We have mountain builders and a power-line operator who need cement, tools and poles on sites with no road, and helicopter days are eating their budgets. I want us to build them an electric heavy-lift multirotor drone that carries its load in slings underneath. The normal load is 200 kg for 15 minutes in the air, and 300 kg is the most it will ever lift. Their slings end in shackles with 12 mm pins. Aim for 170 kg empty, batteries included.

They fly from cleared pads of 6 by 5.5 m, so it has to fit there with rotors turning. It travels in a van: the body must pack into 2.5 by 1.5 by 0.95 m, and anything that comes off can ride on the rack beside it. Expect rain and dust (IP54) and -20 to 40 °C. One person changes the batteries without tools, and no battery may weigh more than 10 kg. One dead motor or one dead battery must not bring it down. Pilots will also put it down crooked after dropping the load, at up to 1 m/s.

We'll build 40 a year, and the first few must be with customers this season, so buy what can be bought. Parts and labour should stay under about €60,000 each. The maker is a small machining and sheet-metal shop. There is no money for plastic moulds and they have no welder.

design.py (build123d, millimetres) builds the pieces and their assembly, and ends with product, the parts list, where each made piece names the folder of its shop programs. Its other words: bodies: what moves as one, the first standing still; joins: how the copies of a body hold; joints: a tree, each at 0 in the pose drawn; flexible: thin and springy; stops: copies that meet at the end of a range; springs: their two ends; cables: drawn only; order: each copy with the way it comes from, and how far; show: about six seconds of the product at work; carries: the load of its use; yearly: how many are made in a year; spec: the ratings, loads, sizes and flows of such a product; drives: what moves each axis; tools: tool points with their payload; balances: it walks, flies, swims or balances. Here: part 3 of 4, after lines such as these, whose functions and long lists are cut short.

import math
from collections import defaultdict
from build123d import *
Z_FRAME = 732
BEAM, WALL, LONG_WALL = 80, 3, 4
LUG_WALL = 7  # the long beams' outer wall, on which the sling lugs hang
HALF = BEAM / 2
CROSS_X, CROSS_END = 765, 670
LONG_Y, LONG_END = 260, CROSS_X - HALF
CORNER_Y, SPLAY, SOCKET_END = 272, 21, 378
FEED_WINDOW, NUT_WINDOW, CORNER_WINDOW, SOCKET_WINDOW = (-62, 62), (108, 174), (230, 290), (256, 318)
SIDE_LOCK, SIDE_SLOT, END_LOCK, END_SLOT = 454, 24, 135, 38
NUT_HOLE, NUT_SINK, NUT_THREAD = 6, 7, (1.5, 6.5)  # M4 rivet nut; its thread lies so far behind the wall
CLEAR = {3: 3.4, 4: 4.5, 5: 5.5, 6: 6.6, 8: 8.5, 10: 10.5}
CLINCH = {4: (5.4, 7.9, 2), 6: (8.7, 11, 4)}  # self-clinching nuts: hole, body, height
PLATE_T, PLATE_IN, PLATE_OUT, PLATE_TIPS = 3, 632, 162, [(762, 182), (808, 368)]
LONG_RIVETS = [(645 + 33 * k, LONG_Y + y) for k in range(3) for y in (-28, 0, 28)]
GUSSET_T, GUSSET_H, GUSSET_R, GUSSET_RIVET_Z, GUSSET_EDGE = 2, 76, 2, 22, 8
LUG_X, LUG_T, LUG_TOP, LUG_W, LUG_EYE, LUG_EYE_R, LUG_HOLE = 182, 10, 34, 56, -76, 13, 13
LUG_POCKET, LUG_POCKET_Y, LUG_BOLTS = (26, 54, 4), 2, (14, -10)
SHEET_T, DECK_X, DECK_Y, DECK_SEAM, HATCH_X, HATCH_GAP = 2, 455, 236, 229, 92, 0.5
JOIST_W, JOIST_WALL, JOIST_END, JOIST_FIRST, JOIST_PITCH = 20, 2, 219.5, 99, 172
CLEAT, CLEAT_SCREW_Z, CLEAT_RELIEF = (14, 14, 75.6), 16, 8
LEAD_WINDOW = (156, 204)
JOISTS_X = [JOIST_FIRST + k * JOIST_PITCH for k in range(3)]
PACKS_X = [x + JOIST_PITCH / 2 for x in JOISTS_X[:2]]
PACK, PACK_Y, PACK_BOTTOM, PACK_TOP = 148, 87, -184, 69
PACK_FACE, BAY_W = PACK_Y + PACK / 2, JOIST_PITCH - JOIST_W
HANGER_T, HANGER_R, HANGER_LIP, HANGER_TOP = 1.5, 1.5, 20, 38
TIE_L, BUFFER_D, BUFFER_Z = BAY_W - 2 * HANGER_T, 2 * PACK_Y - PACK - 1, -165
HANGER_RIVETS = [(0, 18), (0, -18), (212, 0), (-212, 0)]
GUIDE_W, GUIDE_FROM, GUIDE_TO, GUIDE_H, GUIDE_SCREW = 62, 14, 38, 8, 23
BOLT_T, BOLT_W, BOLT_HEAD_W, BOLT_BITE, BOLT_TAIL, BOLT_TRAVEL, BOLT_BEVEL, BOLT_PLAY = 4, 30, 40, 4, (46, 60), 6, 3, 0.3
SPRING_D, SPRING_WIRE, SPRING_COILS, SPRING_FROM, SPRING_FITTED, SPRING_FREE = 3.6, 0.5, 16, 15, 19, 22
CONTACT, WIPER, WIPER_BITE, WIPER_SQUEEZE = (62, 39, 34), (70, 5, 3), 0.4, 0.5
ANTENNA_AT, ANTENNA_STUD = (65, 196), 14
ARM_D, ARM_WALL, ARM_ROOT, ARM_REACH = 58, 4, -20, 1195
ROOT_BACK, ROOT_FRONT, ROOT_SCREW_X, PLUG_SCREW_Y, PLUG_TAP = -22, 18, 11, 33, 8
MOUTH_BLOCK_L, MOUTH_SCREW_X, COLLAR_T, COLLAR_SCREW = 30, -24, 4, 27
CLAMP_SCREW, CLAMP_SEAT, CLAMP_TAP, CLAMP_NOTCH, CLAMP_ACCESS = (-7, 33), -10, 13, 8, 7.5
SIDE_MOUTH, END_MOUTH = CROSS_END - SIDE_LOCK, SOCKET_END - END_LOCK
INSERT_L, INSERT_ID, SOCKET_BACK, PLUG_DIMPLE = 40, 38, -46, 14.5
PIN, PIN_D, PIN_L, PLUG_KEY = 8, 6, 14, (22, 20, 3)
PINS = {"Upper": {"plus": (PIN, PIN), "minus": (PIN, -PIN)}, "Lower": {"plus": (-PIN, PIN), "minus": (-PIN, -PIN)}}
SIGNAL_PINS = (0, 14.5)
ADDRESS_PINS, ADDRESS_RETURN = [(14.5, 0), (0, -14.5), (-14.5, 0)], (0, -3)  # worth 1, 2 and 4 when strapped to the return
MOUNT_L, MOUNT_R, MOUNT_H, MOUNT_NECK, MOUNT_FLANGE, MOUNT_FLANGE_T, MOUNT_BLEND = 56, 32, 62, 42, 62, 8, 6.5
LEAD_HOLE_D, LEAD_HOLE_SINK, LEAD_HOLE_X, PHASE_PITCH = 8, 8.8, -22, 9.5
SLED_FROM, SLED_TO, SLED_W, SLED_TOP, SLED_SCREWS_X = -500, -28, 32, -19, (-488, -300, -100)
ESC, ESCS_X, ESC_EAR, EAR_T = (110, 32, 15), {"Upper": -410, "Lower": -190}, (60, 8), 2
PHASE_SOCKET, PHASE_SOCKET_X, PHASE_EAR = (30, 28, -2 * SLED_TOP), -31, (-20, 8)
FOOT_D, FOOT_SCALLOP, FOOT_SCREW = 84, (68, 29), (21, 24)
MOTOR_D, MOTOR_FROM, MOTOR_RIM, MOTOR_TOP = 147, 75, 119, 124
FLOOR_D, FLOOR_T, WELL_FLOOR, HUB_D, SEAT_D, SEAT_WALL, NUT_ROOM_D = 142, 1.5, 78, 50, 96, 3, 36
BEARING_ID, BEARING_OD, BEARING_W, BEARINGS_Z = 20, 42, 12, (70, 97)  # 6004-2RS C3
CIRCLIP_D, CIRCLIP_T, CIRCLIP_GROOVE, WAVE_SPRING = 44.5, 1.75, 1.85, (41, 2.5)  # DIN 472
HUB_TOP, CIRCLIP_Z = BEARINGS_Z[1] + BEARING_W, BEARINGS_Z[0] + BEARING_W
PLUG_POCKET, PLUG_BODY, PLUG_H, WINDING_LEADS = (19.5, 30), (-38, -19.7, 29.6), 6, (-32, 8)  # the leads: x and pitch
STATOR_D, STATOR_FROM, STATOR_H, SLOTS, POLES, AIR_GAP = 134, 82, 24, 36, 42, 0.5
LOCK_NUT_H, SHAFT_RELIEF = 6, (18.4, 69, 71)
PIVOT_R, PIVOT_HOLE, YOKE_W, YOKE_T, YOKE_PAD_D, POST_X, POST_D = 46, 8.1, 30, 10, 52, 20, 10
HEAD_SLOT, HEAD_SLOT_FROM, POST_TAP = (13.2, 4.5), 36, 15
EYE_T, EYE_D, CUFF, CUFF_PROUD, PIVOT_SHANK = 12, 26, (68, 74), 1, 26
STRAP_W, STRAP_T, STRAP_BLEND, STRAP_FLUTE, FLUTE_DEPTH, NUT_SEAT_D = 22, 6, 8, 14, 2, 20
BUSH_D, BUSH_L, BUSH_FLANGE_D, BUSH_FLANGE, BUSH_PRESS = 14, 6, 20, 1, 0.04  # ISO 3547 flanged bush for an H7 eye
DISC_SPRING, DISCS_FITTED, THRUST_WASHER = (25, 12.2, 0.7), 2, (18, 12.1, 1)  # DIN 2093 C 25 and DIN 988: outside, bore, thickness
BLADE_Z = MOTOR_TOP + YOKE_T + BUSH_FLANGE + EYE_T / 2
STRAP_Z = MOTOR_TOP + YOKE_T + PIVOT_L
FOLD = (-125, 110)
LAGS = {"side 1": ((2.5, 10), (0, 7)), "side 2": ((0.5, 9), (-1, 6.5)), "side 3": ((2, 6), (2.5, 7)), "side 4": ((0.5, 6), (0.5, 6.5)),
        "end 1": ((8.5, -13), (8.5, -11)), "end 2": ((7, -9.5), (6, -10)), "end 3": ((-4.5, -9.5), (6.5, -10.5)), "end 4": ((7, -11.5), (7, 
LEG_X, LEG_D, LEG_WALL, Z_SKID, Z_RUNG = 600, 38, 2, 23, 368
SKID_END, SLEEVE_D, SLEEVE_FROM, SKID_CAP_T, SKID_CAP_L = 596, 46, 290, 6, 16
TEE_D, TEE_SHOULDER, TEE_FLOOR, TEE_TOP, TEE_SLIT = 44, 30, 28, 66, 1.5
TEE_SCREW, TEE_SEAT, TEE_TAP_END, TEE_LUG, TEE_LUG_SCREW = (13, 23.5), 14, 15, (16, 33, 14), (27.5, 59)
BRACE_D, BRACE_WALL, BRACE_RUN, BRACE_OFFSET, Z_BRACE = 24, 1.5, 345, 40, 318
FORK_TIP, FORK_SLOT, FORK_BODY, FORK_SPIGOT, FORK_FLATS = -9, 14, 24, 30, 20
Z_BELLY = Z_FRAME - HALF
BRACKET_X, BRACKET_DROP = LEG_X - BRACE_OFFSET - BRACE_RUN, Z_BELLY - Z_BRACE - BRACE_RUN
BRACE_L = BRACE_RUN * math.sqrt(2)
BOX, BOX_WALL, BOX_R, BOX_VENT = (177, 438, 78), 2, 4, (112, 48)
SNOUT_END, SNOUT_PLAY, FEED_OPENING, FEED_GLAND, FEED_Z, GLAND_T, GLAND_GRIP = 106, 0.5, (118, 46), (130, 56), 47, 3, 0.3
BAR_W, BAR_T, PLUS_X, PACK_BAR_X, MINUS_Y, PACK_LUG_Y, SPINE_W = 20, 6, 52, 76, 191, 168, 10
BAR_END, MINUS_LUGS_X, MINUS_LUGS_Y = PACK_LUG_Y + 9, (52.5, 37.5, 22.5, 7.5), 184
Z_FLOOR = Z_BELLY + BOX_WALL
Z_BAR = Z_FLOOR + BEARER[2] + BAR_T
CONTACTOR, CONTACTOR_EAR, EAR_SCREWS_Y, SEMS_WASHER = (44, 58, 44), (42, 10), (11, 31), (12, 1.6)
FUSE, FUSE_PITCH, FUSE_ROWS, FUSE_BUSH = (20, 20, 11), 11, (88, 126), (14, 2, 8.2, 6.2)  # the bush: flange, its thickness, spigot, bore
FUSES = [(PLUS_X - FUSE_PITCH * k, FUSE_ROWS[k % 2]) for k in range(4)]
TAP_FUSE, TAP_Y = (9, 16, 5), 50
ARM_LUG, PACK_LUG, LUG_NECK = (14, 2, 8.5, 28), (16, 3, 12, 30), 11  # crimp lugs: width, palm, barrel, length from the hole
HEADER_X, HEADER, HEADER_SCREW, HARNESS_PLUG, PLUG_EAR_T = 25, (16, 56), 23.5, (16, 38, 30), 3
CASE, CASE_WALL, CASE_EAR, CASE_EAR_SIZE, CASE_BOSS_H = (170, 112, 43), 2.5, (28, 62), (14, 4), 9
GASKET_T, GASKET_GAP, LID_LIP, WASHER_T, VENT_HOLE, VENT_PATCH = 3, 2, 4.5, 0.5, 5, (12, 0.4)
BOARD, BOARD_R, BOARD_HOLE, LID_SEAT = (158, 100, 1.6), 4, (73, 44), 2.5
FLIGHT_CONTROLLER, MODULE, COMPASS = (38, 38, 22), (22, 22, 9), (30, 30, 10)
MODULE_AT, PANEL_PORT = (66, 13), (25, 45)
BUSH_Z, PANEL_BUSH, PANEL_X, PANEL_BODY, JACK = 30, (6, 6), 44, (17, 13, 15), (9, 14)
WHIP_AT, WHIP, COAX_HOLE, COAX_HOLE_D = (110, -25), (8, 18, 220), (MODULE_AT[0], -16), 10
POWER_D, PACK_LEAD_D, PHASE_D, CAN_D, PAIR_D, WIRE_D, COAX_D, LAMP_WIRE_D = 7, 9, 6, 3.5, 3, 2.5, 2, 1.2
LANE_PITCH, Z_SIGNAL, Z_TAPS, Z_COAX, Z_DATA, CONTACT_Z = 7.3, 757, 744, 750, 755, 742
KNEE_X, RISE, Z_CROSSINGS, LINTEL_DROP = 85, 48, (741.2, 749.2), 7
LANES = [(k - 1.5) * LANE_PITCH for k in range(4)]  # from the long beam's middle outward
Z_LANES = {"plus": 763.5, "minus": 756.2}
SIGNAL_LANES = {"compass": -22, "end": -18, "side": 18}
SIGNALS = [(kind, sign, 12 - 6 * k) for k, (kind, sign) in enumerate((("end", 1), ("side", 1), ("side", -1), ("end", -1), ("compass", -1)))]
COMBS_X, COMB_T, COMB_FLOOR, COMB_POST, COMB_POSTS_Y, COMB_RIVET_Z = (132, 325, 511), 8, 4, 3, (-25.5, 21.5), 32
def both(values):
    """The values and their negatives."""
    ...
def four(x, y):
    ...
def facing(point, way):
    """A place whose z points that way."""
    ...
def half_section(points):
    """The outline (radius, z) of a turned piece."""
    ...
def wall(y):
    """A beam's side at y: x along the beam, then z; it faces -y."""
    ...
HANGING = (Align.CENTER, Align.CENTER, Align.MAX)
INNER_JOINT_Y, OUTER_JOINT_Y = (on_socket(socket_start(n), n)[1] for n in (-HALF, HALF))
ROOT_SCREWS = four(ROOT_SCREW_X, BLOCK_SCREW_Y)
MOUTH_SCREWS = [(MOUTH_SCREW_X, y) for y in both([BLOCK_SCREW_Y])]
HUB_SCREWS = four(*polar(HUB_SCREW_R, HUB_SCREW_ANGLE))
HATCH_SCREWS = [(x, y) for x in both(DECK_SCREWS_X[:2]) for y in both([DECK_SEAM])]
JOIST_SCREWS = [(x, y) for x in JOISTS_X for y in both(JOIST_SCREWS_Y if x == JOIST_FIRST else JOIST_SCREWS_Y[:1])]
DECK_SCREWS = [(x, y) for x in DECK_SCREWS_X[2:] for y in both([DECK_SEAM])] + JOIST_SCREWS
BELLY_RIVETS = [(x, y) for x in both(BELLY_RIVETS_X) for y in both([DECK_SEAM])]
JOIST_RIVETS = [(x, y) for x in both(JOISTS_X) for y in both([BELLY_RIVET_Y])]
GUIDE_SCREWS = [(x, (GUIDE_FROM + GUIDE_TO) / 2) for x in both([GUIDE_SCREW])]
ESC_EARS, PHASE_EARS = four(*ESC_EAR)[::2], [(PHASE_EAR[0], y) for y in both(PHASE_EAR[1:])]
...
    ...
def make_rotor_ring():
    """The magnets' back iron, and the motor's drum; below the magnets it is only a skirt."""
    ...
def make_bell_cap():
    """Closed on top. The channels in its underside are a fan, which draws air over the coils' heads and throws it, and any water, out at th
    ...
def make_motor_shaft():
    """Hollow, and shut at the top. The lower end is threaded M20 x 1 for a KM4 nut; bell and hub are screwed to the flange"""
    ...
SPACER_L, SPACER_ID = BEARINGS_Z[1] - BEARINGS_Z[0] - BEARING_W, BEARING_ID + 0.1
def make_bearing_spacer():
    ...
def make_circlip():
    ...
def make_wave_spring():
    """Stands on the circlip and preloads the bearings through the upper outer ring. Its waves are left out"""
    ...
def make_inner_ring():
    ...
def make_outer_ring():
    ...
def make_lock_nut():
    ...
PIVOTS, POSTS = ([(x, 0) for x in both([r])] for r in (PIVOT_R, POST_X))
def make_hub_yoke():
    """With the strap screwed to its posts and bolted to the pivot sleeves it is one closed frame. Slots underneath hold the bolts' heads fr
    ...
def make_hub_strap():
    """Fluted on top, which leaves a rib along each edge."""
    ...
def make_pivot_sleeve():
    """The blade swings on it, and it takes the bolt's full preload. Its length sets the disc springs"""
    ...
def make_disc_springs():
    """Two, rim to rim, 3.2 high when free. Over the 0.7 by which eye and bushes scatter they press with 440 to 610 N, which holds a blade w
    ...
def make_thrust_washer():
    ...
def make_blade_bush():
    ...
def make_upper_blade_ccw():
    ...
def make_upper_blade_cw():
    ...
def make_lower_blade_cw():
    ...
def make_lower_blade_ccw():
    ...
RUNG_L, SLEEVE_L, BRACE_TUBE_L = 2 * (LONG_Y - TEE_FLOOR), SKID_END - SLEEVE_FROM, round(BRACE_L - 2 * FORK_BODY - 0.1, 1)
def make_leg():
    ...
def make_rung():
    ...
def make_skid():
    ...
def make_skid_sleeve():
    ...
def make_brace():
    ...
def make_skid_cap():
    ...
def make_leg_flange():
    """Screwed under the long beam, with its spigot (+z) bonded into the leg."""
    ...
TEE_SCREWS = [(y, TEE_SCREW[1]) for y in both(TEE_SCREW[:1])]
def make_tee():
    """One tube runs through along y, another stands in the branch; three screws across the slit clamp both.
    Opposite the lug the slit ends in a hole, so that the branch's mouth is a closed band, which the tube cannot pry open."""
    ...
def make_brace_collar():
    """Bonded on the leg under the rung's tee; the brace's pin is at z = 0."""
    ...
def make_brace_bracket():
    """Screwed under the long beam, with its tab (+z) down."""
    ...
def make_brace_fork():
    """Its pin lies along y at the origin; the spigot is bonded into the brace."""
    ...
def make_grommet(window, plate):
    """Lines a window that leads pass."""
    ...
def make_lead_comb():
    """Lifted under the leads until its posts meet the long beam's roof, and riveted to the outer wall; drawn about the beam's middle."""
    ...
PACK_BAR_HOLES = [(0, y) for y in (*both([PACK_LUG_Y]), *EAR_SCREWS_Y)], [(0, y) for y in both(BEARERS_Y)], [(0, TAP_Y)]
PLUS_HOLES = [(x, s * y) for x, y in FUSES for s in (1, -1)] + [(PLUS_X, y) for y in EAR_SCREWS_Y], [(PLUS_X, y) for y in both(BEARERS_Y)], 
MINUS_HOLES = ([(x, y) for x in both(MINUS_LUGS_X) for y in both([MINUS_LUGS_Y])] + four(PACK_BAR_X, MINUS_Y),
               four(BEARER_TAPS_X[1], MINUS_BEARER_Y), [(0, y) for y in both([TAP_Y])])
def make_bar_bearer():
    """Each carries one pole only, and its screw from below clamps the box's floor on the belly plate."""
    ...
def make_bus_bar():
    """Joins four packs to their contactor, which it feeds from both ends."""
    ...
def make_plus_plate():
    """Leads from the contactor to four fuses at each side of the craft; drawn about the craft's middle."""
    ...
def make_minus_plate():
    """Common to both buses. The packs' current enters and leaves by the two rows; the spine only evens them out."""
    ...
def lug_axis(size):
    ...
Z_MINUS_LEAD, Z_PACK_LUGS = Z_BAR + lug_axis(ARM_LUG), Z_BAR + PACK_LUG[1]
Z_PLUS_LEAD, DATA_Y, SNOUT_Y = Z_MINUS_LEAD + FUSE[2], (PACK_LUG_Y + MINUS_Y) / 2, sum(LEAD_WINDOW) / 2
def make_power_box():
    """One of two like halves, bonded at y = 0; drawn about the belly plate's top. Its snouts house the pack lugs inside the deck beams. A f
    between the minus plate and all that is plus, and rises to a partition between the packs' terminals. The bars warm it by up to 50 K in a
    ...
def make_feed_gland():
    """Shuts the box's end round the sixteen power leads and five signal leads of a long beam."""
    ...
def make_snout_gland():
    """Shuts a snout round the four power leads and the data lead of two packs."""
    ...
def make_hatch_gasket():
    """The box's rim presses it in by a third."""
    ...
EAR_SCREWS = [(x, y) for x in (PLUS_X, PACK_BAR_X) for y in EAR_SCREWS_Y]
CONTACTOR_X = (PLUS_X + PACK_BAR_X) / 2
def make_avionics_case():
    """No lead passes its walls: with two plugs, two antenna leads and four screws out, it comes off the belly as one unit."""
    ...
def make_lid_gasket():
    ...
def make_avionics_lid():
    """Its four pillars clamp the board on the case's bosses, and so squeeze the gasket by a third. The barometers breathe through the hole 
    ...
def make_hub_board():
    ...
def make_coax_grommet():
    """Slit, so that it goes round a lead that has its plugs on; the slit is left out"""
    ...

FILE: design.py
def make_rivet_nut(grip):
    """As set from outside, with its flush head at z = 0."""
    r, (start, end) = NUT_HOLE / 2, (-grip - depth for depth in NUT_THREAD)
    with BuildPart() as nut:
        revolve(half_section([(CLEAR[4] / 2, 0), (NUT_SINK / 2, 0), (r, r - NUT_SINK / 2), (r, -grip), (1.4 * r, -grip), (1.4 * r, start), (r, start),
                              (r, end), (2, end), (2, start), (CLEAR[4] / 2, start)]), Axis.Z)
    return nut.part


def make_clinch_nut(d):
    hole, body, height = CLINCH[d]
    with BuildPart() as nut:
        revolve(half_section([(d / 2, -0.9), (hole / 2, -0.9), (hole / 2, 0), (body / 2, 0), (body / 2, height), (d / 2, height)]), Axis.Z)
    return nut.part


def make_heat_insert():
    with BuildPart() as insert:
        Cylinder(2, 4, align=HANGING)
        Hole(1.5)
    return insert.part


# ======== Where each copy stands, in the order of assembly ========

# Every screw that has no lock nut, and each shaft nut, is set with thread locker. Rivet holes are reamed together, and rivets and rivet nuts are set from outside.
places, joins, order = defaultdict(list), [], []
bodies, joints, stops, springs, drives = {"frame": []}, [], [], [], []
UP, DOWN = (0, 0, 1), (0, 0, -1)


def point(place, x=0, y=0, z=0):
    return [round(v, 3) for v in (place * Pos(x, y, z)).position]


def way(place, x=0, y=0, z=1):
    return [round(v, 5) + 0.0 for v in (place * Pos(x, y, z)).position - place.position]


def copy_of(piece, place):
    places[piece].append(place)
    return f"{piece}-{len(places[piece])}"


def put(steps, copies, comes_from, travel):
    steps.append({"put": copies, "from": list(comes_from), "travel": travel})


def fit(steps, piece, place, travel, comes_from=UP):
    """Adds one copy, which comes from that side of its own place."""
    name = copy_of(piece, place)
    put(steps, [name], way(place, *comes_from), travel)
    return name


def fit_all(steps, piece, spots, travel):
    """Adds copies that each come along their own z: one step for each direction."""
    names, by_way = [], defaultdict(list)
    for spot in spots:
        names.append(copy_of(piece, spot))
        by_way[tuple(way(spot))].append(names[-1])
    for comes_from, copies in by_way.items():
        put(steps, copies, comes_from, travel)
    return names


def fit_along(steps, piece, place, frame, *moves):
    """Adds one copy; the moves, given in that frame, lead from its place outward."""
    name = copy_of(piece, place)
    steps.append({"put": [name], "path": [way(frame, *move) for move in moves]})
    return name


def group(steps, name, inner, comes_from, travel):
    steps.append({"group": name, "steps": inner})
    put(steps, ["@" + name], comes_from, travel)


def join(how, a, *others):
    joins.extend([a, b, how] for b in others)


FRAME, BELLY = Pos(0, 0, Z_FRAME), Pos(0, 0, Z_BELLY - SHEET_T)
SIGNS = four(1, 1)
TURNS = [Rot(Z=0), Rot(Z=180)]
DECK_TOP, BARS, CASE_PLACE = FRAME * Pos(0, 0, HALF + SHEET_T), Pos(0, 0, Z_BAR), BELLY * Rot(Y=180)
CORNERS = [FRAME * turn for turn in (Rot(Z=0), Rot(Y=180), Rot(Z=180), Rot(X=180))]
SIDES = [FRAME * turn * Pos(0, LONG_Y) for turn in TURNS]
ENDS = [FRAME * turn * Pos(CROSS_X, 0) * Rot(Z=90) for turn in TURNS]
# Each arm: its place, the side of its lock screw, its mouth and its upper rotor's hand (1: counter-clockwise)
ARMS, SLEEVES = {}, {}
for k, (a, b) in enumerate(SIGNS, 1):
    ARMS[f"side {k}"] = (FRAME * Pos(a * CROSS_X, b * SIDE_LOCK) * Rot(Z=90 * b), a * b, SIDE_MOUTH, a * b)
    ARMS[f"end {k}"] = (FRAME * Pos(a * CROSS_X, b * CORNER_Y) * Rot(Z=90 - 90 * a + a * b * SPLAY) * Pos(END_LOCK, 0), -a * b, END_MOUTH, a * b)


def build_frame():
    for side in SIDES:
        fit(order, "Long beam", side, 100)
        fit_all(order, "Rivet nut", [side * spot for spot in LONG_NUT_PLACES], 15)
        for x in both(COMBS_X):  # through the next window of the outer wall
            fit_along(order, "Lead comb", side * Pos(x, 0), side, (0, 0, -12), (math.copysign(19, x), 0, 0), (0, BEAM, 0))
        fit_all(order, "Comb rivet", [side * spot for spot in COMB_RIVETS], 15)
        fit(order, "Window grommet", side * wall(LONG_WALL - HALF).location, 10)
        fit(order, "Coax grommet", side * Pos(*COAX_HOLE, -HALF), 10, DOWN)
        for x in both([LUG_X]):
            lug = side * Plane((x, HALF, 0), x_dir=(-1, 0, 0), z_dir=(0, 1, 0)).location
            fit(order, "Sling lug", lug, 20)
            fit_all(order, "Lug screw", [lug * Pos(0, y, LUG_T - LUG_POCKET[2]) for y in LUG_BOLTS], 25)
            for y in LUG_BOLTS:  # the nuts come in through a window of the inner wall
                fit_along(order, "Lock nut M6", lug * facing((0, y, -LUG_WALL), DOWN), side, (0, -20, 0), (-math.copysign(LUG_X - NUT_WINDOW[1] + 20, x), 0, 0), (0, -BEAM, 0))
    steps = []
    join("press", fit(steps, "Belly plate", BELLY, 20), *fit_all(steps, "Clinch nut", [BELLY * Pos(x, y, SHEET_T) for x, y in four(*CASE_EAR)], 5))
    group(order, "belly", steps, DOWN, 60)
    fit_all(order, "Rivet 4 x 6", [BELLY * facing((x, y, 0), DOWN) for x, y in BELLY_RIVETS], 15)
    for end in ENDS:
        fit(order, "Cross beam", end, 50, (0, -1, 0))
        for piece, window, s in (("Corner grommet", CORNER_WINDOW, 1), ("Socket grommet", SOCKET_WINDOW, -1)):
            fit_all(order, piece, [end * Plane((x, s * HALF, 0), x_dir=(1, 0, 0), z_dir=(0, -s, 0)).location for x in both([sum(window) / 2])], 10)
        join("glue", f"Cross beam-{len(places['Cross beam'])}", fit_along(order, "Compass", end * facing((0, 0, HALF - WALL), DOWN), end, (0, 0, -20), (0, BEAM, 0)))
    for k, corner in enumerate(CORNERS):
        fit(order, "Opposite end socket" if k % 2 else "End socket", corner * Pos(CROSS_X, CORNER_Y) * Rot(Z=SPLAY), 50, (1, 0, 0))
        for piece, angle, x, y, heading, walls in (
                ("Square gusset", 90, LONG_END, LONG_Y - HALF, 180, (LONG_WALL, WALL)), ("Square gusset", 90, LONG_END, LONG_Y + HALF, 90, (WALL, LUG_WALL)),
                ("Open gusset", 90 + SPLAY, CROSS_X + HALF, INNER_JOINT_Y, 270, (WALL, WALL)), ("Narrow gusset", 90 - SPLAY, CROSS_X + HALF, OUTER_JOINT_Y, SPLAY, (WALL, WALL))):
            place = corner * Pos(x, y) * Rot(Z=heading)
            fit(order, piece, place, 90)
            for leg in (0, 1):
                fit_all(order, f"Rivet 4 x {GUSSET_T + walls[leg]}", [place * spot for spot in gusset_rivets(angle)[2 * leg:2 * leg + 2]], 12)
        for s, piece in ((1, "Corner plate"), (-1, "Opposite corner plate")):
            fit(order, piece, corner * Pos(0, 0, s * (HALF + PLATE_T / 2) - PLATE_T / 2), 20, (0, 0, s))
        for piece, points in (("Long plate rivet", LONG_RIVETS), ("Plate rivet", PLATE_RIVETS[len(LONG_RIVETS):])):
            fit_all(order, piece, [corner * spot for spot in top_and_bottom(points, HALF + PLATE_T)], 15)
    for name, (arm, _, mouth, _) in ARMS.items():
        inner = []
        SLEEVES[name] = fit(inner, f"{name.split()[0].title()} sleeve", arm, 80)
        fit(inner, "Arm socket", arm, 50, (-1, 0, 0))
        fit_all(inner, "Socket screw", [arm * facing((ROOT_BACK - 4, y, 0), (-1, 0, 0)) for y in both([PLUG_SCREW_Y])], 15)
        group(order, f"cartridge {name}", inner, way(arm, 1, 0, 0), mouth - SOCKET_BACK + 5)
        sunk = [(mouth - COLLAR_T + x, y) for x, y in MOUTH_SCREWS]
        if name.startswith("side"):
            sunk += ROOT_SCREWS
        else:
            fit_all(order, "Plate screw", [arm * spot for spot in top_and_bottom(ROOT_SCREWS, HALF + PLATE_T)], 20)
        fit_all(order, "Block screw", [arm * spot for spot in top_and_bottom(sunk, HALF)], 20)


def tee_screws(steps, tee):
    fit_all(steps, "Tee screw", [tee * facing((TEE_SEAT, y, z), (1, 0, 0)) for y, z in TEE_SCREWS], 40)
    fit_all(steps, "Tee lug screw", [tee * facing((TEE_LUG[0] / 2, *TEE_LUG_SCREW), (1, 0, 0))], 20)

def build_landing_gear():
    """Each ladder is built aside and screwed under the long beams; then the braces are pinned."""
    for k, turn in enumerate(TURNS, 1):
        ladder, steps, tees, legs = turn * Pos(LEG_X, 0), [], [], []
        rung = fit(steps, "Rung", ladder * facing((0, -RUNG_L / 2, Z_RUNG), (0, 1, 0)), 50)
        for s in (1, -1):
            tees.append(ladder * Plane((0, s * LONG_Y, Z_RUNG), x_dir=(s * -1, 0, 0), z_dir=(0, -s, 0)).location)
            tee = fit(steps, "Tee", tees[-1], 45, DOWN)
            legs.append(fit(steps, "Leg", ladder * Pos(0, s * LONG_Y, Z_SKID + TEE_FLOOR), 350))
            join("clamp", tee, rung, legs[-1])
            join("glue", legs[-1], fit(steps, "Brace collar", ladder * Pos(0, s * LONG_Y, Z_BRACE) * Rot(Z=180), 310, DOWN))
            join("glue", legs[-1], fit(steps, "Leg flange", ladder * facing((0, s * LONG_Y, Z_BELLY), DOWN) * Rot(Z=0), 50, DOWN))
        feet = []
        for s in (1, -1):
            tees.append(ladder * Pos(0, s * LONG_Y, Z_SKID) * Rot(Z=90 + 90 * s))
            feet.append(fit(steps, "Tee", tees[-1], 45, DOWN))
        skid = fit(steps, "Skid", ladder * facing((0, -SKID_END, Z_SKID), (0, 1, 0)), 900)
        for foot, leg in zip(feet, legs):
            join("clamp", foot, skid, leg)
        for tee in tees:
            tee_screws(steps, tee)
        for s in (1, -1):
            join("glue", skid, fit(steps, "Skid sleeve", ladder * facing((0, s * SLEEVE_FROM, Z_SKID), (0, s, 0)), 320))
            join("glue", skid, fit(steps, "Skid cap", ladder * facing((0, s * SKID_END, Z_SKID), (0, s, 0)), 25))
        group(order, f"ladder {k}", steps, DOWN, 30)
    for k, (a, b) in enumerate(SIGNS, 1):
        under = Pos(0, b * LONG_Y, Z_BELLY) * Rot(X=180)
        fit(order, "Brace bracket", under * Pos(a * BRACKET_X, 0), 20)
        for s in (1, -1):
            screws = [copy_of("Gear screw", under * Pos(a * x, y, t)) for x, y, t in GEAR_SCREWS if s * y > 0]
            order.append({"put": screws, "path": [[0, 0, -60], way(under, 0, 70 * s, 0)]})
        low = Pos(a * (LEG_X - BRACE_OFFSET), b * LONG_Y, Z_BRACE) * Rot(Y=-45 * a)
        pins, steps = [low, low * Pos(0, 0, BRACE_L) * Rot(Y=180)], []
        brace = fit(steps, "Brace", low * Pos(0, 0, (BRACE_L - BRACE_TUBE_L) / 2), 20)
        join("glue", brace, *(fit(steps, "Brace fork", pin, 35, DOWN) for pin in pins))
        group(order, f"brace {k}", steps, way(low, -a, 0, 0), 40)
        fit_all(order, "Brace bolt", [pin * facing((0, b * FORK_FLATS / 2, 0), (0, b, 0)) for pin in pins], 35)
        fit_all(order, "Lock nut M6", [pin * facing((0, -b * FORK_FLATS / 2, 0), (0, -b, 0)) for pin in pins], 15)


def build_power_box():
    """The bearers' screws come up through the belly plate, and hold the box's floor down on it."""
    halves, (width, length, height) = [], BOX
    for k, turn in enumerate(TURNS, 1):
        steps, floor = [], turn * Pos(0, 0, Z_BELLY)
        halves.append(fit(steps, "Power box", floor, 90))
        join("press", halves[-1], *fit_all(steps, "Heat insert", [floor * Pos(x, y, height + GASKET_GAP) for x, y in HATCH_BOSSES[:2]], 8))
        snout = floor * Plane((0, SNOUT_Y, HALF), x_dir=(0, 1, 0), z_dir=(1, 0, 0)).location
        join("glue", halves[-1], fit(steps, "Feed gland", floor * wall(length / 2 - BOX_WALL).location * Pos(0, FEED_Z), 10),
             fit(steps, "Snout gland", snout * Pos(0, 0, SNOUT_END), 10), fit(steps, "Snout gland", snout * Pos(0, 0, -SNOUT_END - GLAND_T), 10, DOWN),
             fit(steps, "Vent membrane", floor * facing((width / 2 - BOX_WALL, *BOX_VENT), (1, 0, 0)), 10, DOWN))
        group(order, f"power box {k}", steps, UP, 90)
    join("glue", *halves)
    fit_all(order, "Bar bearer", [Pos(x, y, Z_FLOOR) for x, y in BEARER_SCREWS], 100)
    fit_all(order, "Bearer screw", [BELLY * facing((x, y, 0), DOWN) for x, y in BEARER_SCREWS], 15)


def build_bays():
    """The two inner deck beams are pushed sideways over the box's snouts."""
    for k, x in enumerate(both(JOISTS_X), 1):
        steps, cleats = [], [FRAME * Pos(x, s * (LONG_Y - HALF)) * Rot(Z=90 * s) for s in (1, -1)]
        fit(steps, "Deck beam", FRAME * Pos(x, 0) * Rot(Z=90), 90)
        fit_all(steps, "Deck beam nut", [FRAME * Pos(x, y, HALF) for at, y in JOIST_SCREWS if at == abs(x)], 12)
        for cleat in cleats:
            fit(steps, "Beam cleat", cleat, 20, (1, 0, 0))
        order.extend([{"group": f"deck beam {k}", "steps": steps}, {"put": [f"@deck beam {k}"], "path": [[math.copysign(25, x), 0, 0]] * (abs(x) == JOIST_FIRST) + [[0, 0, 90]]}])
        fit_all(order, "Cleat screw", [cleat * facing((LONG_WALL, 0, z), (1, 0, 0)) for cleat in cleats for z in both([CLEAT_SCREW_Z])], 95)  # through the outer wall's windows
    fit_all(order, "Rivet 4 x 4", [BELLY * facing((x, y, 0), DOWN) for x, y in JOIST_RIVETS], 12)
    for x in both(PACKS_X):
        for s in (1, -1):
            hanger = FRAME * Plane((x - s * BAY_W / 2, 0, 0), x_dir=(0, s, 0), z_dir=(s, 0, 0)).location
            fit(order, "Pack hanger", hanger, 240, (0, 1, 0))
    for hanger in places["Pack hanger"]:
        fit_all(order, "Hanger rivet", [hanger * Pos(x, y, HANGER_T) for x, y in HANGER_RIVETS], 12)
    for x in both(JOISTS_X[1:2]):
        for s in (1, -1):
            spots = [FRAME * Plane((x + s * (JOIST_W / 2 - JOIST_WALL), y, 0), x_dir=(0, s, 0), z_dir=(s, 0, 0)).location for y in both([SNOUT_Y])]
            fit_all(order, "Bay grommet", spots, 10)
    for hanger in places["Pack hanger"][::2]:
        for piece, (x, y) in (*(("Tie rod", tie) for tie in TIES), ("Pack buffer", (0, BUFFER_Z))):
            rod = hanger * Pos(x, y, HANGER_T)
            fit(order, piece, rod, 200 - abs(x), (math.copysign(1, x), 0, 0))
            for end in (rod * facing((0, 0, -HANGER_T), DOWN), rod * Pos(0, 0, TIE_L + HANGER_T)):  # the bolts come up between two bays
                order.append({"put": [copy_of("Tie bolt", end)], "path": [way(end, 0, 0, 12.5), [0, 0, -70]]})


def build_avionics():
    steps, board = [], CASE_PLACE * Pos(0, 0, CASE_BOSS_H)
    shell = fit(steps, "Avionics case", CASE_PLACE, 50)
    # The inserts are melted in with a hot tip
    join("press", shell, *fit_all(steps, "Heat insert", [board * Pos(x, y) for x, y in four(*BOARD_HOLE)], 8))
    inner, on_board, (x, y) = [], board * Pos(0, 0, BOARD[2]), MODULE_AT
    join("solder", fit(inner, "Hub board", board, 20), fit(inner, "Flight controller", on_board, 30),
         fit(inner, "Radio modem", on_board * Pos(x, -y), 20), fit(inner, "Stop receiver", on_board * Pos(-x, -y), 20),
         *fit_all(inner, "GNSS receiver", [on_board * Pos(u, y) for u in both([x])], 20),
         *fit_all(inner, "Harness header", [turn * BELLY * Pos(HEADER_X, 0, -CASE_WALL) for turn in TURNS], 15))
    group(steps, "hub board", inner, way(CASE_PLACE), 50)
    for piece, spot in PANEL_PARTS.items():
        fit_along(steps, piece, CASE_PLACE * spot, CASE_PLACE, (0, -20, 0), (0, 0, 25))
        fit(steps, "Switch nut", CASE_PLACE * spot, 20)
    for spot in JACKS:
        fit(steps, "Antenna jack", CASE_PLACE * spot, 15)
        fit_along(steps, "Switch nut", CASE_PLACE * spot * facing((0, 0, -CASE_WALL), DOWN), CASE_PLACE, way(spot, 0, 0, -10), (0, 0, 25))
    join("glue", shell, fit(steps, "Lid gasket", CASE_PLACE * Pos(0, 0, CASE[2] - GASKET_GAP), 10))
    inner, lid = [], CASE_PLACE * Pos(0, 0, CASE[2])
    join("glue", fit(inner, "Avionics lid", lid, 40), fit(inner, "Vent membrane", lid, 40, DOWN))
    group(steps, "lid", inner, way(lid), 40)
    seats = [lid * Pos(x, y, -LID_SEAT) for x, y in four(*BOARD_HOLE)]
    fit_all(steps, "Sealing washer", seats, 10)
    fit_all(steps, "Lid screw", [seat * Pos(0, 0, WASHER_T) for seat in seats], 45)
    group(order, "avionics", steps, DOWN, 180)
    fit_all(order, "Case screw", [CASE_PLACE * Pos(x, y, CASE_EAR_SIZE[1]) for x, y in four(*CASE_EAR)], 50)
    fit_all(order, "Harness plug", [turn * Pos(HEADER_X, 0, Z_FLOOR) for turn in TURNS], 90)
    fit_all(order, "Plug screw", [Pos(x, y, Z_FLOOR + PLUG_EAR_T) for x, y in HEADER_SCREWS], 45)
    for end in ENDS:  # the nuts come in through a window of the outer wall
        fit(order, "Whip antenna", end * facing((*WHIP_AT, -HALF), DOWN), 25)
        fit_along(order, "Antenna nut", end * Pos(*WHIP_AT, WALL - HALF), end, (0, 0, 20), (0, -HALF, 0))


def build_bars():
    bars = [("Minus plate", BARS, MINUS_HOLES, [(0, 0, 80)])]
    for turn in TURNS:  # a pack bar is slid in under the hatch's bosses
        bars += [("Bus bar", turn * BARS * Pos(PACK_BAR_X, 0), PACK_BAR_HOLES, [(0, 0, 22), (-12, 0, 0), (0, 0, 60)]), ("Plus plate", turn * BARS, PLUS_HOLES, [(0, 0, 80)])]
    for k, (piece, bar, (nuts, screws, taps), moves) in enumerate(bars, 1):
        steps = []
        join("press", fit(steps, piece, bar, 20), *fit_all(steps, "Terminal nut", [bar * facing((x, y, -BAR_T), DOWN) for x, y in nuts], 8))
        order.extend([{"group": f"bar {k}", "steps": steps}, {"put": [f"@bar {k}"], "path": [way(bar, *move) for move in moves]}])
        fit_all(order, "Bar screw", [bar * Pos(x, y) for x, y in screws], 20)
        fit_all(order, "Tap fuse", [bar * Pos(x, y) for x, y in taps], 25)
    for turn in TURNS:
        fit(order, "Contactor", turn * BARS, 80)
        fit_all(order, "Contactor screw", [turn * BARS * Pos(x, y, CONTACTOR_EAR[1]) for x, y in EAR_SCREWS], 30)


def build_deck():
    """Each half is fitted out aside with its latches and contact blocks; their leads are drawn through the deck beams as it comes down."""
    for half, turn in enumerate(TURNS, 1):
        steps, top = [], turn * DECK_TOP
        deck = fit(steps, "Deck", top * Pos(0, 0, -SHEET_T), 20)
        for latch in (top * Pos(x, 0) * side * Pos(0, PACK_FACE) for x in PACKS_X for side in TURNS):
            join("glue", deck, fit(steps, "Wiper seal", latch * Pos(0, 0, -SHEET_T - WIPER[2]), 10, DOWN))
            fit(steps, "Contact block", latch * Pos(0, 0, -SHEET_T), 40, DOWN)
            bolt = fit(steps, "Latch bolt", latch, 20)
            spring = fit(steps, "Latch spring", latch * Pos(0, SPRING_FROM, BOLT_T / 2) * Rot(X=-90), 10, (0, -1, 0))
            guide, name = fit(steps, "Latch guide", latch, 20), f"latch {len(places['Latch bolt'])}"
            fit_all(steps, "Latch screw", [latch * Pos(u, v, GUIDE_H) for u, v in GUIDE_SCREWS], 25)
            bodies[name] = [bolt]
            joints.append({"name": name, "type": "slide", "on": "frame", "moves": name, "at": point(latch, 0, GUIDE_FROM, BOLT_T / 2), "axis": way(latch, 0, 1, 0), "range": [0, BOLT_TRAVEL]})
            stops.extend({"joint": name, "at": at, "between": [bolt, guide]} for at in (0, BOLT_TRAVEL))
            springs.append({"copy": spring, "from": [name, point(latch, 0, SPRING_FROM, BOLT_T / 2)], "to": ["frame", point(latch, 0, SPRING_FROM + SPRING_FITTED, BOLT_T / 2)]})
        group(order, f"deck {half}", steps, UP, 60)
        fit_all(order, "Deck screw", [top * Pos(x, y) for x, y in DECK_SCREWS], 15)


def build_terminals():
    """All power leads are landed through the open hatch; then it is shut and the packs go in."""
    for turn in TURNS:
        for y in both([PACK_LUG_Y, MINUS_Y]):  # two lugs lie back to back
            stack = turn * BARS * Pos(PACK_BAR_X, y, PACK_LUG[1])
            for flip in (180, 0):
                fit_along(order, "Pack lug", stack * Rot(X=flip), turn, (0, 0, 20), (-30, 0, 0), (0, 0, 60))
            fit(order, "Terminal screw", stack * Pos(0, 0, PACK_LUG[1]), 25)
    for turn in TURNS:
        fuses, minus = [turn * BARS * Pos(s * x, y) * Rot(Z=90) for x, y in FUSES for s in (1, -1)], [turn * BARS * Pos(x, MINUS_LUGS_Y) * Rot(Z=90) for x in both(MINUS_LUGS_X)]
        fit_all(order, "Arm fuse", fuses, 70)
        fit_all(order, "Fuse lug", [fuse * Pos(0, 0, FUSE[2]) for fuse in fuses], 70)
        fit_all(order, "Fuse bush", [fuse * Pos(0, 0, FUSE[2] + ARM_LUG[1]) for fuse in fuses], 25)
        fit_all(order, "Fuse screw", [fuse * Pos(0, 0, FUSE[2] + ARM_LUG[1] + FUSE_BUSH[1]) for fuse in fuses], 40)
        fit_all(order, "Lead lugs", minus, 70)
        fit_all(order, "Terminal screw", [lug * Pos(0, 0, ARM_LUG[1]) for lug in minus], 25)
    steps = []
    join("glue", fit(steps, "Deck hatch", DECK_TOP * Pos(0, 0, -SHEET_T), 20), fit(steps, "Hatch gasket", DECK_TOP * Pos(0, 0, -SHEET_T - GASKET_T), 10, DOWN))
    fit_all(steps, "Antenna", [DECK_TOP * turn * Pos(*ANTENNA_AT) for turn in TURNS], 25)
    fit_all(steps, "Antenna nut", [DECK_TOP * turn * facing((*ANTENNA_AT, -SHEET_T), DOWN) for turn in TURNS], 20)
    group(order, "hatch", steps, UP, 30)
    fit_all(order, "Deck screw", [DECK_TOP * Pos(x, y) for x, y in HATCH_SCREWS], 15)
    fit_all(order, "Hatch screw", [DECK_TOP * Pos(x, y) for x, y in HATCH_BOSSES], 15)
    for k, latch in enumerate(places["Latch bolt"], 1):
        fit(order, "Battery pack", latch * Pos(0, -PACK / 2, -HALF - SHEET_T), 260)
        order[-1]["aside"] = {f"Latch bolt-{k}": way(latch, 0, BOLT_TRAVEL, 0)}


def build_motor(steps, motor, name):
    """Base, bearings and shaft are built aside; the base plugs itself in as it is set on the mount, and the bell follows once it is screwed down."""
    inner, turning = [], []
    base = fit(inner, "Motor base", motor, 60)
    for z in BEARINGS_Z:
        if turning:
            fit(inner, "Circlip", motor * Pos(0, 0, CIRCLIP_Z), 35)
            fit(inner, "Wave spring", motor * Pos(0, 0, CIRCLIP_Z + CIRCLIP_T), 35)
            turning.append(fit(inner, "Bearing spacer", motor * Pos(0, 0, z - SPACER_L), 35))
        outer, race = copy_of("Bearing outer ring", motor * Pos(0, 0, z)), copy_of("Bearing inner ring", motor * Pos(0, 0, z))
        put(inner, [outer, race], way(motor), 45)
        join("press", base, outer)
        turning.append(race)
    shaft = fit(inner, "Motor shaft", motor, 55)
    join("press", shaft, turning[0], turning[2])
    turning += [shaft, fit(inner, "Shaft nut", motor * Pos(0, 0, BEARINGS_Z[0] - LOCK_NUT_H), 20, DOWN)]
    stator = copy_of("Stator", motor)
    put(inner, [stator, copy_of("Winding", motor)], way(motor), 65)
    join("glue", base, stator, fit(inner, "Phase plug", motor, 15, DOWN))
    group(steps, f"motor {name}", inner, way(motor), 65)
    fit_all(steps, "Motor screw", [motor * Pos(x, y, WELL_FLOOR) for x, y in four(*FOOT_SCREW)], 65)
    return stator, shaft, turning


def build_rotor(steps, motor, name, level, lock, hand, lags):
    stator, shaft, turning = build_motor(steps, motor, name)
    hub, inner = motor * Rot(Z=90), []
    ring = fit(inner, "Rotor ring", hub, 50)
    magnets, cap = fit(inner, "Magnet ring", hub, 40), fit(inner, "Bell cap", hub, 20)
    join("glue", ring, magnets, cap)
    group(steps, f"bell {name}", inner, way(motor), 65)
    places["Motor shaft"][-1] = hub
    inner, flip = [], 1 if level == "Upper" else -1
    yoke = fit(inner, "Hub yoke", hub * Pos(0, 0, MOTOR_TOP), 30)
    turning += [ring, magnets, cap, yoke]
    belly, pivots = -hand * flip, [hub * turn * Pos(PIVOT_R, 0) for turn in TURNS]
    turning += fit_all(inner, "Pivot sleeve", [pivot * Pos(0, 0, MOTOR_TOP + YOKE_T) for pivot in pivots], 20)
    for pivot, inward in zip(pivots, (lock * flip > 0, lock * flip < 0)):
        lag, blade_name, parts = lags[not inward], f"blade {name} {'inner' if inward else 'outer'}", []
        root = pivot * Pos(0, 0, BLADE_Z) * Rot(Z=belly * lag)
        blade = fit(parts, f"{level} blade {'CCW' if hand * flip > 0 else 'CW'}", root, 20)
        bushes = fit_all(parts, "Blade bush", [root * spot for spot in top_and_bottom([(0, 0)], EYE_T / 2)], 10)
        join("press", blade, *bushes)
        group(inner, blade_name, parts, way(motor), 30)
        seat = pivot * Pos(0, 0, BLADE_Z + EYE_T / 2 + BUSH_FLANGE)
        washer = fit(inner, "Thrust washer", seat, 10)
        turning += [washer, fit(inner, "Disc springs", seat * Pos(0, 0, THRUST_WASHER[2]), 10)]
        bodies[blade_name] = [blade, *bushes]
        joints.append({"name": blade_name, "type": "hinge", "on": name, "moves": blade_name, "at": point(root), "axis": way(root, 0, 0, belly),
                       "range": [end - lag for end in FOLD], "holds_by": [bushes[0], washer]})
    turning.append(fit(inner, "Hub strap", hub * Pos(0, 0, STRAP_Z), 20))
    turning += fit_all(inner, "Strap screw", [hub * Pos(x, y, STRAP_Z + STRAP_T - FLUTE_DEPTH) for x, y in POSTS], 20)
    turning += fit_all(inner, "Pivot bolt", [pivot * Pos(0, 0, MOTOR_TOP + HEAD_SLOT[1]) * Rot(X=180) for pivot in pivots], 40)
    turning += fit_all(inner, "Pivot nut", [pivot * Pos(0, 0, STRAP_Z + STRAP_T - FLUTE_DEPTH) for pivot in pivots], 15)
    group(steps, f"propeller {name}", inner, way(motor), 30)
    turning += fit_all(steps, "Hub screw", [hub * Pos(x, y, MOTOR_TOP + YOKE_T) for x, y in HUB_SCREWS], 45)
    bodies[name] = turning
    joints.insert(len(drives), {"name": name, "type": "hinge", "on": "frame", "moves": name, "at": point(motor, 0, 0, BLADE_Z), "axis": way(motor, 0, 0, hand)})
    drives.append({"joint": name, "by": [stator, magnets], "rated": 22, "peak": 38, "speed": 16200, "brake": False})


def build_arms():
    """With lock screw and collar screw out and the clamp screw eased, an arm draws out of its socket for transport"""
    for name, (arm, lock, mouth, hand) in ARMS.items():
        steps, tip = [], arm * Pos(ARM_REACH, 0)
        pipe = fit(steps, "Arm tube", arm, 70)
        insert = fit(steps, "Root insert", arm * Rot(Y=90), 50, DOWN)
        join("glue", insert, fit(steps, "Arm plug", arm, 50, (-1, 0, 0)))
        fit(steps, "Plug set screw", arm * facing((0, -lock * (PLUG_DIMPLE + 10), 0), (0, -lock, 0)), 15)
        collar = fit(steps, "Arm collar", arm * Pos(mouth - COLLAR_T, 0) * Rot(Y=90) * Rot(Z=135 - 45 * lock), mouth + 30, DOWN)
        mount = fit(steps, "Motor mount", tip, 70, (1, 0, 0))
        join("glue", pipe, insert, collar, mount)
        fit_all(steps, "Mount rivet", [tip * spot for spot in MOUNT_RIVETS], 15)
        inner, motors = [], {"Upper": tip, "Lower": tip * Rot(X=180)}
        fit(inner, "Controller sled", tip, 20)
        for piece, x, ears in (*(("Speed controller", x, ESC_EARS) for x in ESCS_X.values()), ("Phase socket", PHASE_SOCKET_X, PHASE_EARS)):
            fit(inner, piece, tip * Pos(x, 0, SLED_TOP), 40)
            fit_all(inner, "Controller screw", [tip * Pos(x + u, v, SLED_TOP + EAR_T) for u, v in ears], 40)
        steps += [{"group": f"controllers {name}", "steps": inner}, {"put": [f"@controllers {name}"], "path": [way(arm, 0, 0, 1), way(arm, MOUNT_L / 2 - SLED_FROM + 10, 0, 0)]}]
        fit_all(steps, "Sled screw", [tip * facing((x, 0, -ARM_D / 2), DOWN) for x in SLED_SCREWS_X], 15)
        join("press", pipe, fit(steps, "Tube bung", tip * facing((0, 0, 0), (1, 0, 0)), 30))
        group(order, f"arm {name}", steps, way(arm, 1, 0, 0), mouth - ARM_ROOT + 10)
        fit_all(order, "Lock screw", [arm * facing((0, lock * HALF, 0), (0, lock, 0))], 25)
        fit_all(order, "Collar screw", [arm * facing((mouth, lock * COLLAR_SCREW, COLLAR_SCREW), (1, 0, 0))], 20)
        fit_all(order, "Clamp screw", [arm * Pos(mouth - COLLAR_T, 0) * facing((*CLAMP_SCREW, CLAMP_SEAT), DOWN)], 55)
        join("clamp", SLEEVES[name], pipe)
        for (level, motor), lags in zip(motors.items(), LAGS[name]):
            build_rotor(order, motor, f"{name} {level.lower()}", level, lock, hand, lags)


build_frame()
build_landing_gear()
build_power_box()
build_bays()
build_avionics()
build_bars()
build_deck()
build_terminals()
build_arms()


# ======== Wiring ========

BLACK_LEAD, RED_LEAD = "#161617 rubber", "#5a1210 rubber"
PLUG_TOP, cables = Z_FLOOR + HARNESS_PLUG[2], []


def lead(d, finish, place, *corners):
    """A cable along straight runs, bent at each corner with a radius of 3.05 diameters."""
    spots = [Vector(point(place, *corner)) for corner in corners]
    runs = [(b - a).normalized() for a, b in zip(spots, spots[1:])]
    through = [(spots[0], runs[0])]
    for spot, before, after in zip(spots[1:], runs, runs[1:]):
        reach = 3.05 * d * math.tan(math.radians(before.get_angle(after)) / 2)
        through += [(spot - before * reach, before), (spot + after * reach, after)]
    through.append((spots[-1], runs[-1]))
    cables.append({"d": d, "finish": finish, "through": [["frame", [round(v, 2) for v in p], [round(v, 4) + 0.0 for v in t]] for p, t in through]})


def socket_of(kind, sign):
    """The back of an arm's socket, at the corner that lies toward +y and sign * x."""
    return ARMS[f"{kind} {1 if sign > 0 else 2}"][0] * Pos(SOCKET_BACK, 0)


def mirror_x(sign, corners):
    return [(sign * x, y, z) for x, y, z in corners]


def wire_power():
    """Each controller has a lane of its own under the long beam's roof, its plus lead above its minus lead. An arm has two lanes:
    one from a fuse of the nearer bus, and one from a fuse of the other, which crosses over in the beam's middle."""
    for turn in TURNS:
        for sign, crossing in zip((1, -1), Z_CROSSINGS):
            for k, (lane, fuse, minus_x) in enumerate(zip(LANES, (0, 3, 1, 2), MINUS_LUGS_X)):
                kind, near, y = "end" if k < 2 else "side", k % 2 == 0, LONG_Y + lane
                (x, row), high = FUSES[fuse], Z_PLUS_LEAD
                starts = {"plus": [(x, row + ARM_LUG[3], high)] if near else [(-x, row + ARM_LUG[3], high), (-x, 165, high), (-x, 205, crossing)],
                          "minus": [(minus_x, MINUS_LUGS_Y + ARM_LUG[3], Z_MINUS_LEAD)]}
                for pole, pin in PINS["Lower" if near == (sign > 0) else "Upper"].items():
                    (x, _, z), top, ends = starts[pole][-1], Z_LANES[pole], [point(socket_of(kind, sign), back, *pin) for back in (-14, 0)]
                    under, across = top - LINTEL_DROP, abs(ends[0][0])
                    along = [(x, y, z), (KNEE_X, y, z), (KNEE_X + (top - z) / math.tan(math.radians(RISE)), y, top), (600, y, top), (635, y, under)]
                    corner = [(CROSS_X + 4 - lane / 2, y, under)] if kind == "end" else [(across, y, under), (across, 300, under), (across, 350, ends[0][2])]
                    lead(POWER_D, RED_LEAD if pole == "plus" else BLACK_LEAD, turn, *mirror_x(sign, starts[pole] + along + corner), *ends[kind == "side":])


def wire_packs():
    """Each contact block has two power leads to the bars, and a data lead that goes on to the next block."""
    (inner, outer), lug = (x - CONTACT[0] / 2 for x in PACKS_X), PACK_BAR_X + PACK_LUG[3]
    high, low = Z_PACK_LUGS + lug_axis(PACK_LUG), Z_PACK_LUGS - lug_axis(PACK_LUG)
    for turn in TURNS:
        for s in (1, -1):
            for y, finish in ((s * PACK_LUG_Y, RED_LEAD), (s * MINUS_Y, BLACK_LEAD)):
                lead(PACK_LEAD_D, finish, turn, (lug, y, high), (lug + 12, y, high), (inner - 12, y, CONTACT_Z), (inner, y, CONTACT_Z))
                lead(PACK_LEAD_D, finish, turn, (lug, y, low), (outer - 43, y, low), (outer - 12, y, CONTACT_Z), (outer, y, CONTACT_Z))
            lead(PAIR_D, BLACK_LEAD, turn, (inner + CONTACT[0], s * DATA_Y, Z_DATA), (outer, s * DATA_Y, Z_DATA))
            x, y = HEADER_X + 3.5, 2.5 * s - 7.5
            lead(PAIR_D, BLACK_LEAD, turn, (x, y, PLUG_TOP), (x, y, Z_DATA), (38, s * 70, Z_DATA), (PACK_BAR_X, s * 150, Z_DATA), (PACK_BAR_X, s * DATA_Y, Z_DATA), (inner, s * DATA_Y, Z_DATA))


def wire_signals():
    """All from the two harness plugs: CAN leads to four arms and a compass, three taps of the bars, a contactor's coils and a GNSS antenna."""
    left, right = HEADER_X - 3.5, HEADER_X + 3.5
    for turn in TURNS:
        for k, (kind, sign, column) in enumerate(SIGNALS):
            slot, y = 15 - 7.5 * k, LONG_Y + SIGNAL_LANES[kind]
            start = [(left, slot, PLUG_TOP), (left, slot, Z_SIGNAL), (column, slot + left - column, Z_SIGNAL), (column, y, Z_SIGNAL)]
            if kind == "compass":
                middle = Z_FRAME + HALF - WALL - COMPASS[2] / 2
                lead(PAIR_D, BLACK_LEAD, turn, *start, *mirror_x(sign, [(CROSS_X - 4, y, Z_SIGNAL), (CROSS_X - 4, 120, Z_SIGNAL), (CROSS_X, 40, middle), (CROSS_X, COMPASS[0] / 2, middle)]))
                continue
            corner = [(CROSS_X + 22, y, Z_SIGNAL)] if kind == "end" else [(CROSS_X - 16, v, Z_SIGNAL) for v in (y, 350)]
            lead(CAN_D, BLACK_LEAD, turn, *start, *mirror_x(sign, corner), *(point(socket_of(kind, sign), back, SIGNAL_PINS[0], SIGNAL_PINS[1] + up) for back, up in ((-30, 10.5), (-6, 0), (0, 0))))
        for slot, x in ((15, 0), (10, PLUS_X), (5, PACK_BAR_X)):
            lead(WIRE_D, RED_LEAD if x else BLACK_LEAD, turn, (right, slot, PLUG_TOP), (right, slot, Z_TAPS), (x, TAP_Y, Z_TAPS), (x, TAP_Y, Z_BAR + TAP_FUSE[1]))
        lead(COAX_D, BLACK_LEAD, turn, (right, 0, PLUG_TOP), (right, 0, Z_COAX), (*ANTENNA_AT, Z_COAX), point(DECK_TOP, *ANTENNA_AT, -ANTENNA_STUD))
        lead(PAIR_D, BLACK_LEAD, turn, (right, -15, PLUG_TOP), (right, -15, PLUG_TOP + 12), (CONTACTOR_X - CONTACTOR[0] / 2, -15, PLUG_TOP + 12))


def wire_case():
    """Switch and lamp are plugged on the board; each jack's pigtail clips on its module."""
    board = CASE_BOSS_H + BOARD[2]
    (x, y), (u, v), body = PANEL_PORT, MODULE_AT, PANEL_X - PANEL_BODY[0] / 2
    lead(PAIR_D, BLACK_LEAD, CASE_PLACE, (body, y, BUSH_Z), (x, y, BUSH_Z), (x, y, board))
    for s, finish in ((2, RED_LEAD), (0, BLACK_LEAD), (-2, RED_LEAD)):
        lead(LAMP_WIRE_D, finish, CASE_PLACE, (-body, y, BUSH_Z + s), (s - x, y, BUSH_Z + s), (s - x, y, board))
    for s in (1, -1):
        lead(COAX_D, BLACK_LEAD, CASE_PLACE, (s * u, s * (CASE_WALL + PANEL_BUSH[1] - CASE[1] / 2), BUSH_Z), (s * u, -v, BUSH_Z), (s * u, -v, board + MODULE[2]))


def wire_whips():
    """From its jack each lead runs close under the belly, rises into a long beam, and takes the lane that the compass lead leaves free."""
    x, hole, lane, low = COAX_HOLE[0], LONG_Y + COAX_HOLE[1], LONG_Y + SIGNAL_LANES["compass"], Z_BELLY - SHEET_T - BUSH_Z
    jack, under, stud = CASE[1] / 2 + JACK[1], Z_BELLY - 10, point(ENDS[0], *WHIP_AT, ANTENNA_STUD - HALF)
    for turn in TURNS:
        lead(COAX_D, BLACK_LEAD, turn, (x, jack, low), (x, jack + 10, low), (x, jack + 32, under), (x, hole, under), (x, hole, Z_BELLY + 10), (x, lane, Z_BELLY + 22),
             (x, lane, Z_SIGNAL), (CROSS_X - 4, lane, Z_SIGNAL), (CROSS_X - 4, 180, Z_SIGNAL), (*stud[:2], Z_SIGNAL), stud)


def wire_addresses():
    """Straps on the back of each socket give it its number, 0 to 7."""
    for number, (arm, *_) in enumerate(ARMS.values()):
        for k, pin in enumerate(ADDRESS_PINS):
            if number >> k & 1:
                ends = pin, [u + (v - u) / 8 for u, v in zip(ADDRESS_RETURN, pin)]
                lead(LAMP_WIRE_D, RED_LEAD, arm * Pos(SOCKET_BACK, 0), (0, *ends[0]), (-5, *ends[0]), (-5, *ends[1]), (0, *ends[1]))

def wire_arms():
    """The plug's four leads twist a quarter turn, which lays the upper motor's pair under the other. Each controller's phases go to the socket on the sled,
    and the motor's own leads rise from its plug to the winding. The slack that lets the sled draw out is left out"""
    plug, low, top, phase_in = ARM_ROOT + INSERT_L - ARM_REACH, SLED_TOP + ESC[2] / 2, SLED_TOP + ESC[2], PHASE_SOCKET_X - PHASE_SOCKET[0] / 2
    (first_in, first_out), (second_in, second_out) = ((x - ESC[0] / 2, x + ESC[0] / 2) for x in ESCS_X.values())
    climb, apart, over = (first_out + 15, second_in - 20), 12.8, SIGNAL_PINS[1] + 1
    for arm, *_ in ARMS.values():
        tip = arm * Pos(ARM_REACH, 0)
        for level, pair in PINS.items():
            for pole, (y, z) in pair.items():
                out = math.copysign(apart, z)
                twist = [(plug, y, z), (plug + 40, y, z), (plug + 200, z, -y)]
                run = [(first_in - 40, out, low), (first_in, out, low)] if level == "Upper" else [(first_in - 40, out, PIN), (climb[0], out, PIN), (climb[1], out, low), (second_in, out, low)]
                lead(POWER_D, RED_LEAD if pole == "plus" else BLACK_LEAD, tip, *twist, *run)
        lead(CAN_D, BLACK_LEAD, tip, (plug, *SIGNAL_PINS), (first_in + 20, *SIGNAL_PINS), (first_in + 20, 0, top))
        lead(CAN_D, BLACK_LEAD, tip, (first_out - 20, 0, top), (first_out - 20, 0, over), (second_in - 20, apart - 1, over), (second_in + 20, apart - 1, over), (second_in + 20, apart - 1, top))
        for k in (-1, 0, 1):
            close, y = k * (PHASE_D + 0.1), k * PHASE_PITCH
            lead(PHASE_D, BLACK_LEAD, tip, (first_out, close, low), (climb[0], close, low), (climb[1], close, PIN), (second_out + 10, close, PIN), (phase_in - 15, y, PIN), (phase_in, y, PIN))
            lead(PHASE_D, BLACK_LEAD, tip, (second_out, close, low), (second_out + 10, close, low), (phase_in - 15, y, -PIN), (phase_in, y, -PIN))
            for motor in (tip, tip * Rot(X=180)):
                lead(PHASE_D, BLACK_LEAD, motor, *((WINDING_LEADS[0], k * WINDING_LEADS[1], z) for z in (MOUNT_H + PLUG_H, STATOR_FROM + STATOR_H + 1)))


wire_power()
wire_packs()
wire_signals()
wire_case()
wire_whips()
wire_addresses()
wire_arms()

if __name__ == "__main__":
    def copies(piece, shape):
        return [place * shape for place in places[piece]]

    assembly = Compound(children=[
        *copies("Long beam", make_long_beam()),  # Long beam
        *copies("Cross beam", make_cross_beam()),  # Cross beam
        *copies("End socket", make_end_socket()),  # End socket
        *copies("Opposite end socket", make_opposite_end_socket()),  # Opposite end socket
        *copies("Square gusset", make_square_gusset()),  # Square gusset
        *copies("Open gusset", make_open_gusset()),  # Open gusset
        *copies("Narrow gusset", make_narrow_gusset()),  # Narrow gusset
        *copies("Corner plate", make_corner_plate()),  # Corner plate
        *copies("Opposite corner plate", make_opposite_corner_plate()),  # Opposite corner plate
        *copies("Side sleeve", make_side_sleeve()),  # Side sleeve
        *copies("End sleeve", make_end_sleeve()),  # End sleeve
        *copies("Sling lug", make_sling_lug()),  # Sling lug
        *copies("Leg", make_leg()),  # Leg
        *copies("Rung", make_rung()),  # Rung
        *copies("Skid", make_skid()),  # Skid
        *copies("Skid sleeve", make_skid_sleeve()),  # Skid sleeve
        *copies("Skid cap", make_skid_cap()),  # Skid cap
        *copies("Tee", make_tee()),  # Tee
        *copies("Leg flange", make_leg_flange()),  # Leg flange
        *copies("Brace collar", make_brace_collar()),  # Brace collar
        *copies("Brace bracket", make_brace_bracket()),  # Brace bracket
        *copies("Brace", make_brace()),  # Brace
        *copies("Brace fork", make_brace_fork()),  # Brace fork
        *copies("Belly plate", make_belly_plate()),  # Belly plate
        *copies("Deck beam", make_deck_beam()),  # Deck beam
        *copies("Beam cleat", make_beam_cleat()),  # Beam cleat
        *copies("Pack hanger", make_pack_hanger()),  # Pack hanger
        *copies("Tie rod", make_tie_rod()),  # Tie rod
        *copies("Pack buffer", make_pack_buffer()),  # Pack buffer
        *copies("Deck", make_deck()),  # Deck
        *copies("Deck hatch", make_deck_hatch()),  # Deck hatch
        *copies("Wiper seal", make_wiper_seal()),  # Wiper seal
        *copies("Latch guide", make_latch_guide()),  # Latch guide
        *copies("Latch bolt", make_latch_bolt()),  # Latch bolt
        *copies("Latch spring", make_latch_spring()),  # Latch spring
        *copies("Power box", make_power_box()),  # Power box
        *copies("Feed gland", make_feed_gland()),  # Feed gland
        *copies("Snout gland", make_snout_gland()),  # Snout gland
        *copies("Hatch gasket", make_hatch_gasket()),  # Hatch gasket
        *copies("Bar bearer", make_bar_bearer()),  # Bar bearer
        *copies("Bus bar", make_bus_bar()),  # Bus bar
        *copies("Plus plate", make_plus_plate()),  # Plus plate
        *copies("Minus plate", make_minus_plate()),  # Minus plate
        *copies("Avionics case", make_avionics_case()),  # Avionics case
        *copies("Avionics lid", make_avionics_lid()),  # Avionics lid
        *copies("Lid gasket", make_lid_gasket()),  # Lid gasket
        *copies("Hub board", make_hub_board()),  # Hub board
        *copies("Arm tube", make_arm_tube()),  # Arm tube
        *copies("Root insert", make_root_insert()),  # Root insert
        *copies("Arm collar", make_arm_collar()),  # Arm collar
        *copies("Motor mount", make_motor_mount()),  # Motor mount
        *copies("Controller sled", make_controller_sled()),  # Controller sled
        *copies("Tube bung", make_tube_bung()),  # Tube bung
        *copies("Window grommet", make_grommet(FEED_WINDOW, LONG_WALL)),  # Window grommet
        *copies("Corner grommet", make_grommet(CORNER_WINDOW, WALL)),  # Corner grommet
        *copies("Socket grommet", make_grommet(SOCKET_WINDOW, WALL)),  # Socket grommet
        *copies("Bay grommet", make_grommet(LEAD_WINDOW, JOIST_WALL + HANGER_T)),  # Bay grommet
        *copies("Coax grommet", make_coax_grommet()),  # Coax grommet
        *copies("Lead comb", make_lead_comb()),  # Lead comb
        *copies("Motor base", make_motor_base()),  # Motor base
        *copies("Motor shaft", make_motor_shaft()),  # Motor shaft
        *copies("Bearing spacer", make_bearing_spacer()),  # Bearing spacer
        *copies("Rotor ring", make_rotor_ring()),  # Rotor ring
        *copies("Bell cap", make_bell_cap()),  # Bell cap
        *copies("Hub yoke", make_hub_yoke()),  # Hub yoke
        *copies("Hub strap", make_hub_strap()),  # Hub strap
        *copies("Pivot sleeve", make_pivot_sleeve()),  # Pivot sleeve
        *copies("Upper blade CCW", make_upper_blade_ccw()),  # Upper blade CCW
        *copies("Upper blade CW", make_upper_blade_cw()),  # Upper blade CW
        *copies("Lower blade CW", make_lower_blade_cw()),  # Lower blade CW
        *copies("Lower blade CCW", make_lower_blade_ccw()),  # Lower blade CCW
        *copies("Stator", make_stator()),  # Stator
        *copies("Winding", make_winding()),  # Winding
        *copies("Magnet ring", make_magnet_ring()),  # Magnet ring
        *copies("Bearing outer ring", make_outer_ring()),  # Bearing outer ring
        *copies("Bearing inner ring", make_inner_ring()),  # Bearing inner ring
        *copies("Circlip", make_circlip()),  # Circlip
        *copies("Wave spring", make_wave_spring()),  # Wave spring
        *copies("Shaft nut", make_lock_nut()),  # Shaft nut
        *copies("Blade bush", make_blade_bush()),  # Blade bush
        *copies("Thrust washer", make_thrust_washer()),  # Thrust washer
        *copies("Disc springs", make_disc_springs()),  # Disc springs
        *copies("Speed controller", make_speed_controller()),  # Speed controller
        *copies("Phase socket", make_phase_socket()),  # Phase socket
        *copies("Phase plug", make_phase_plug()),  # Phase plug
        *copies("Arm plug", make_arm_plug()),  # Arm plug
        *copies("Arm socket", make_arm_socket()),  # Arm socket
        *copies("Battery pack", make_battery_pack()),  # Battery pack
        *copies("Contact block", make_contact_block()),  # Contact block
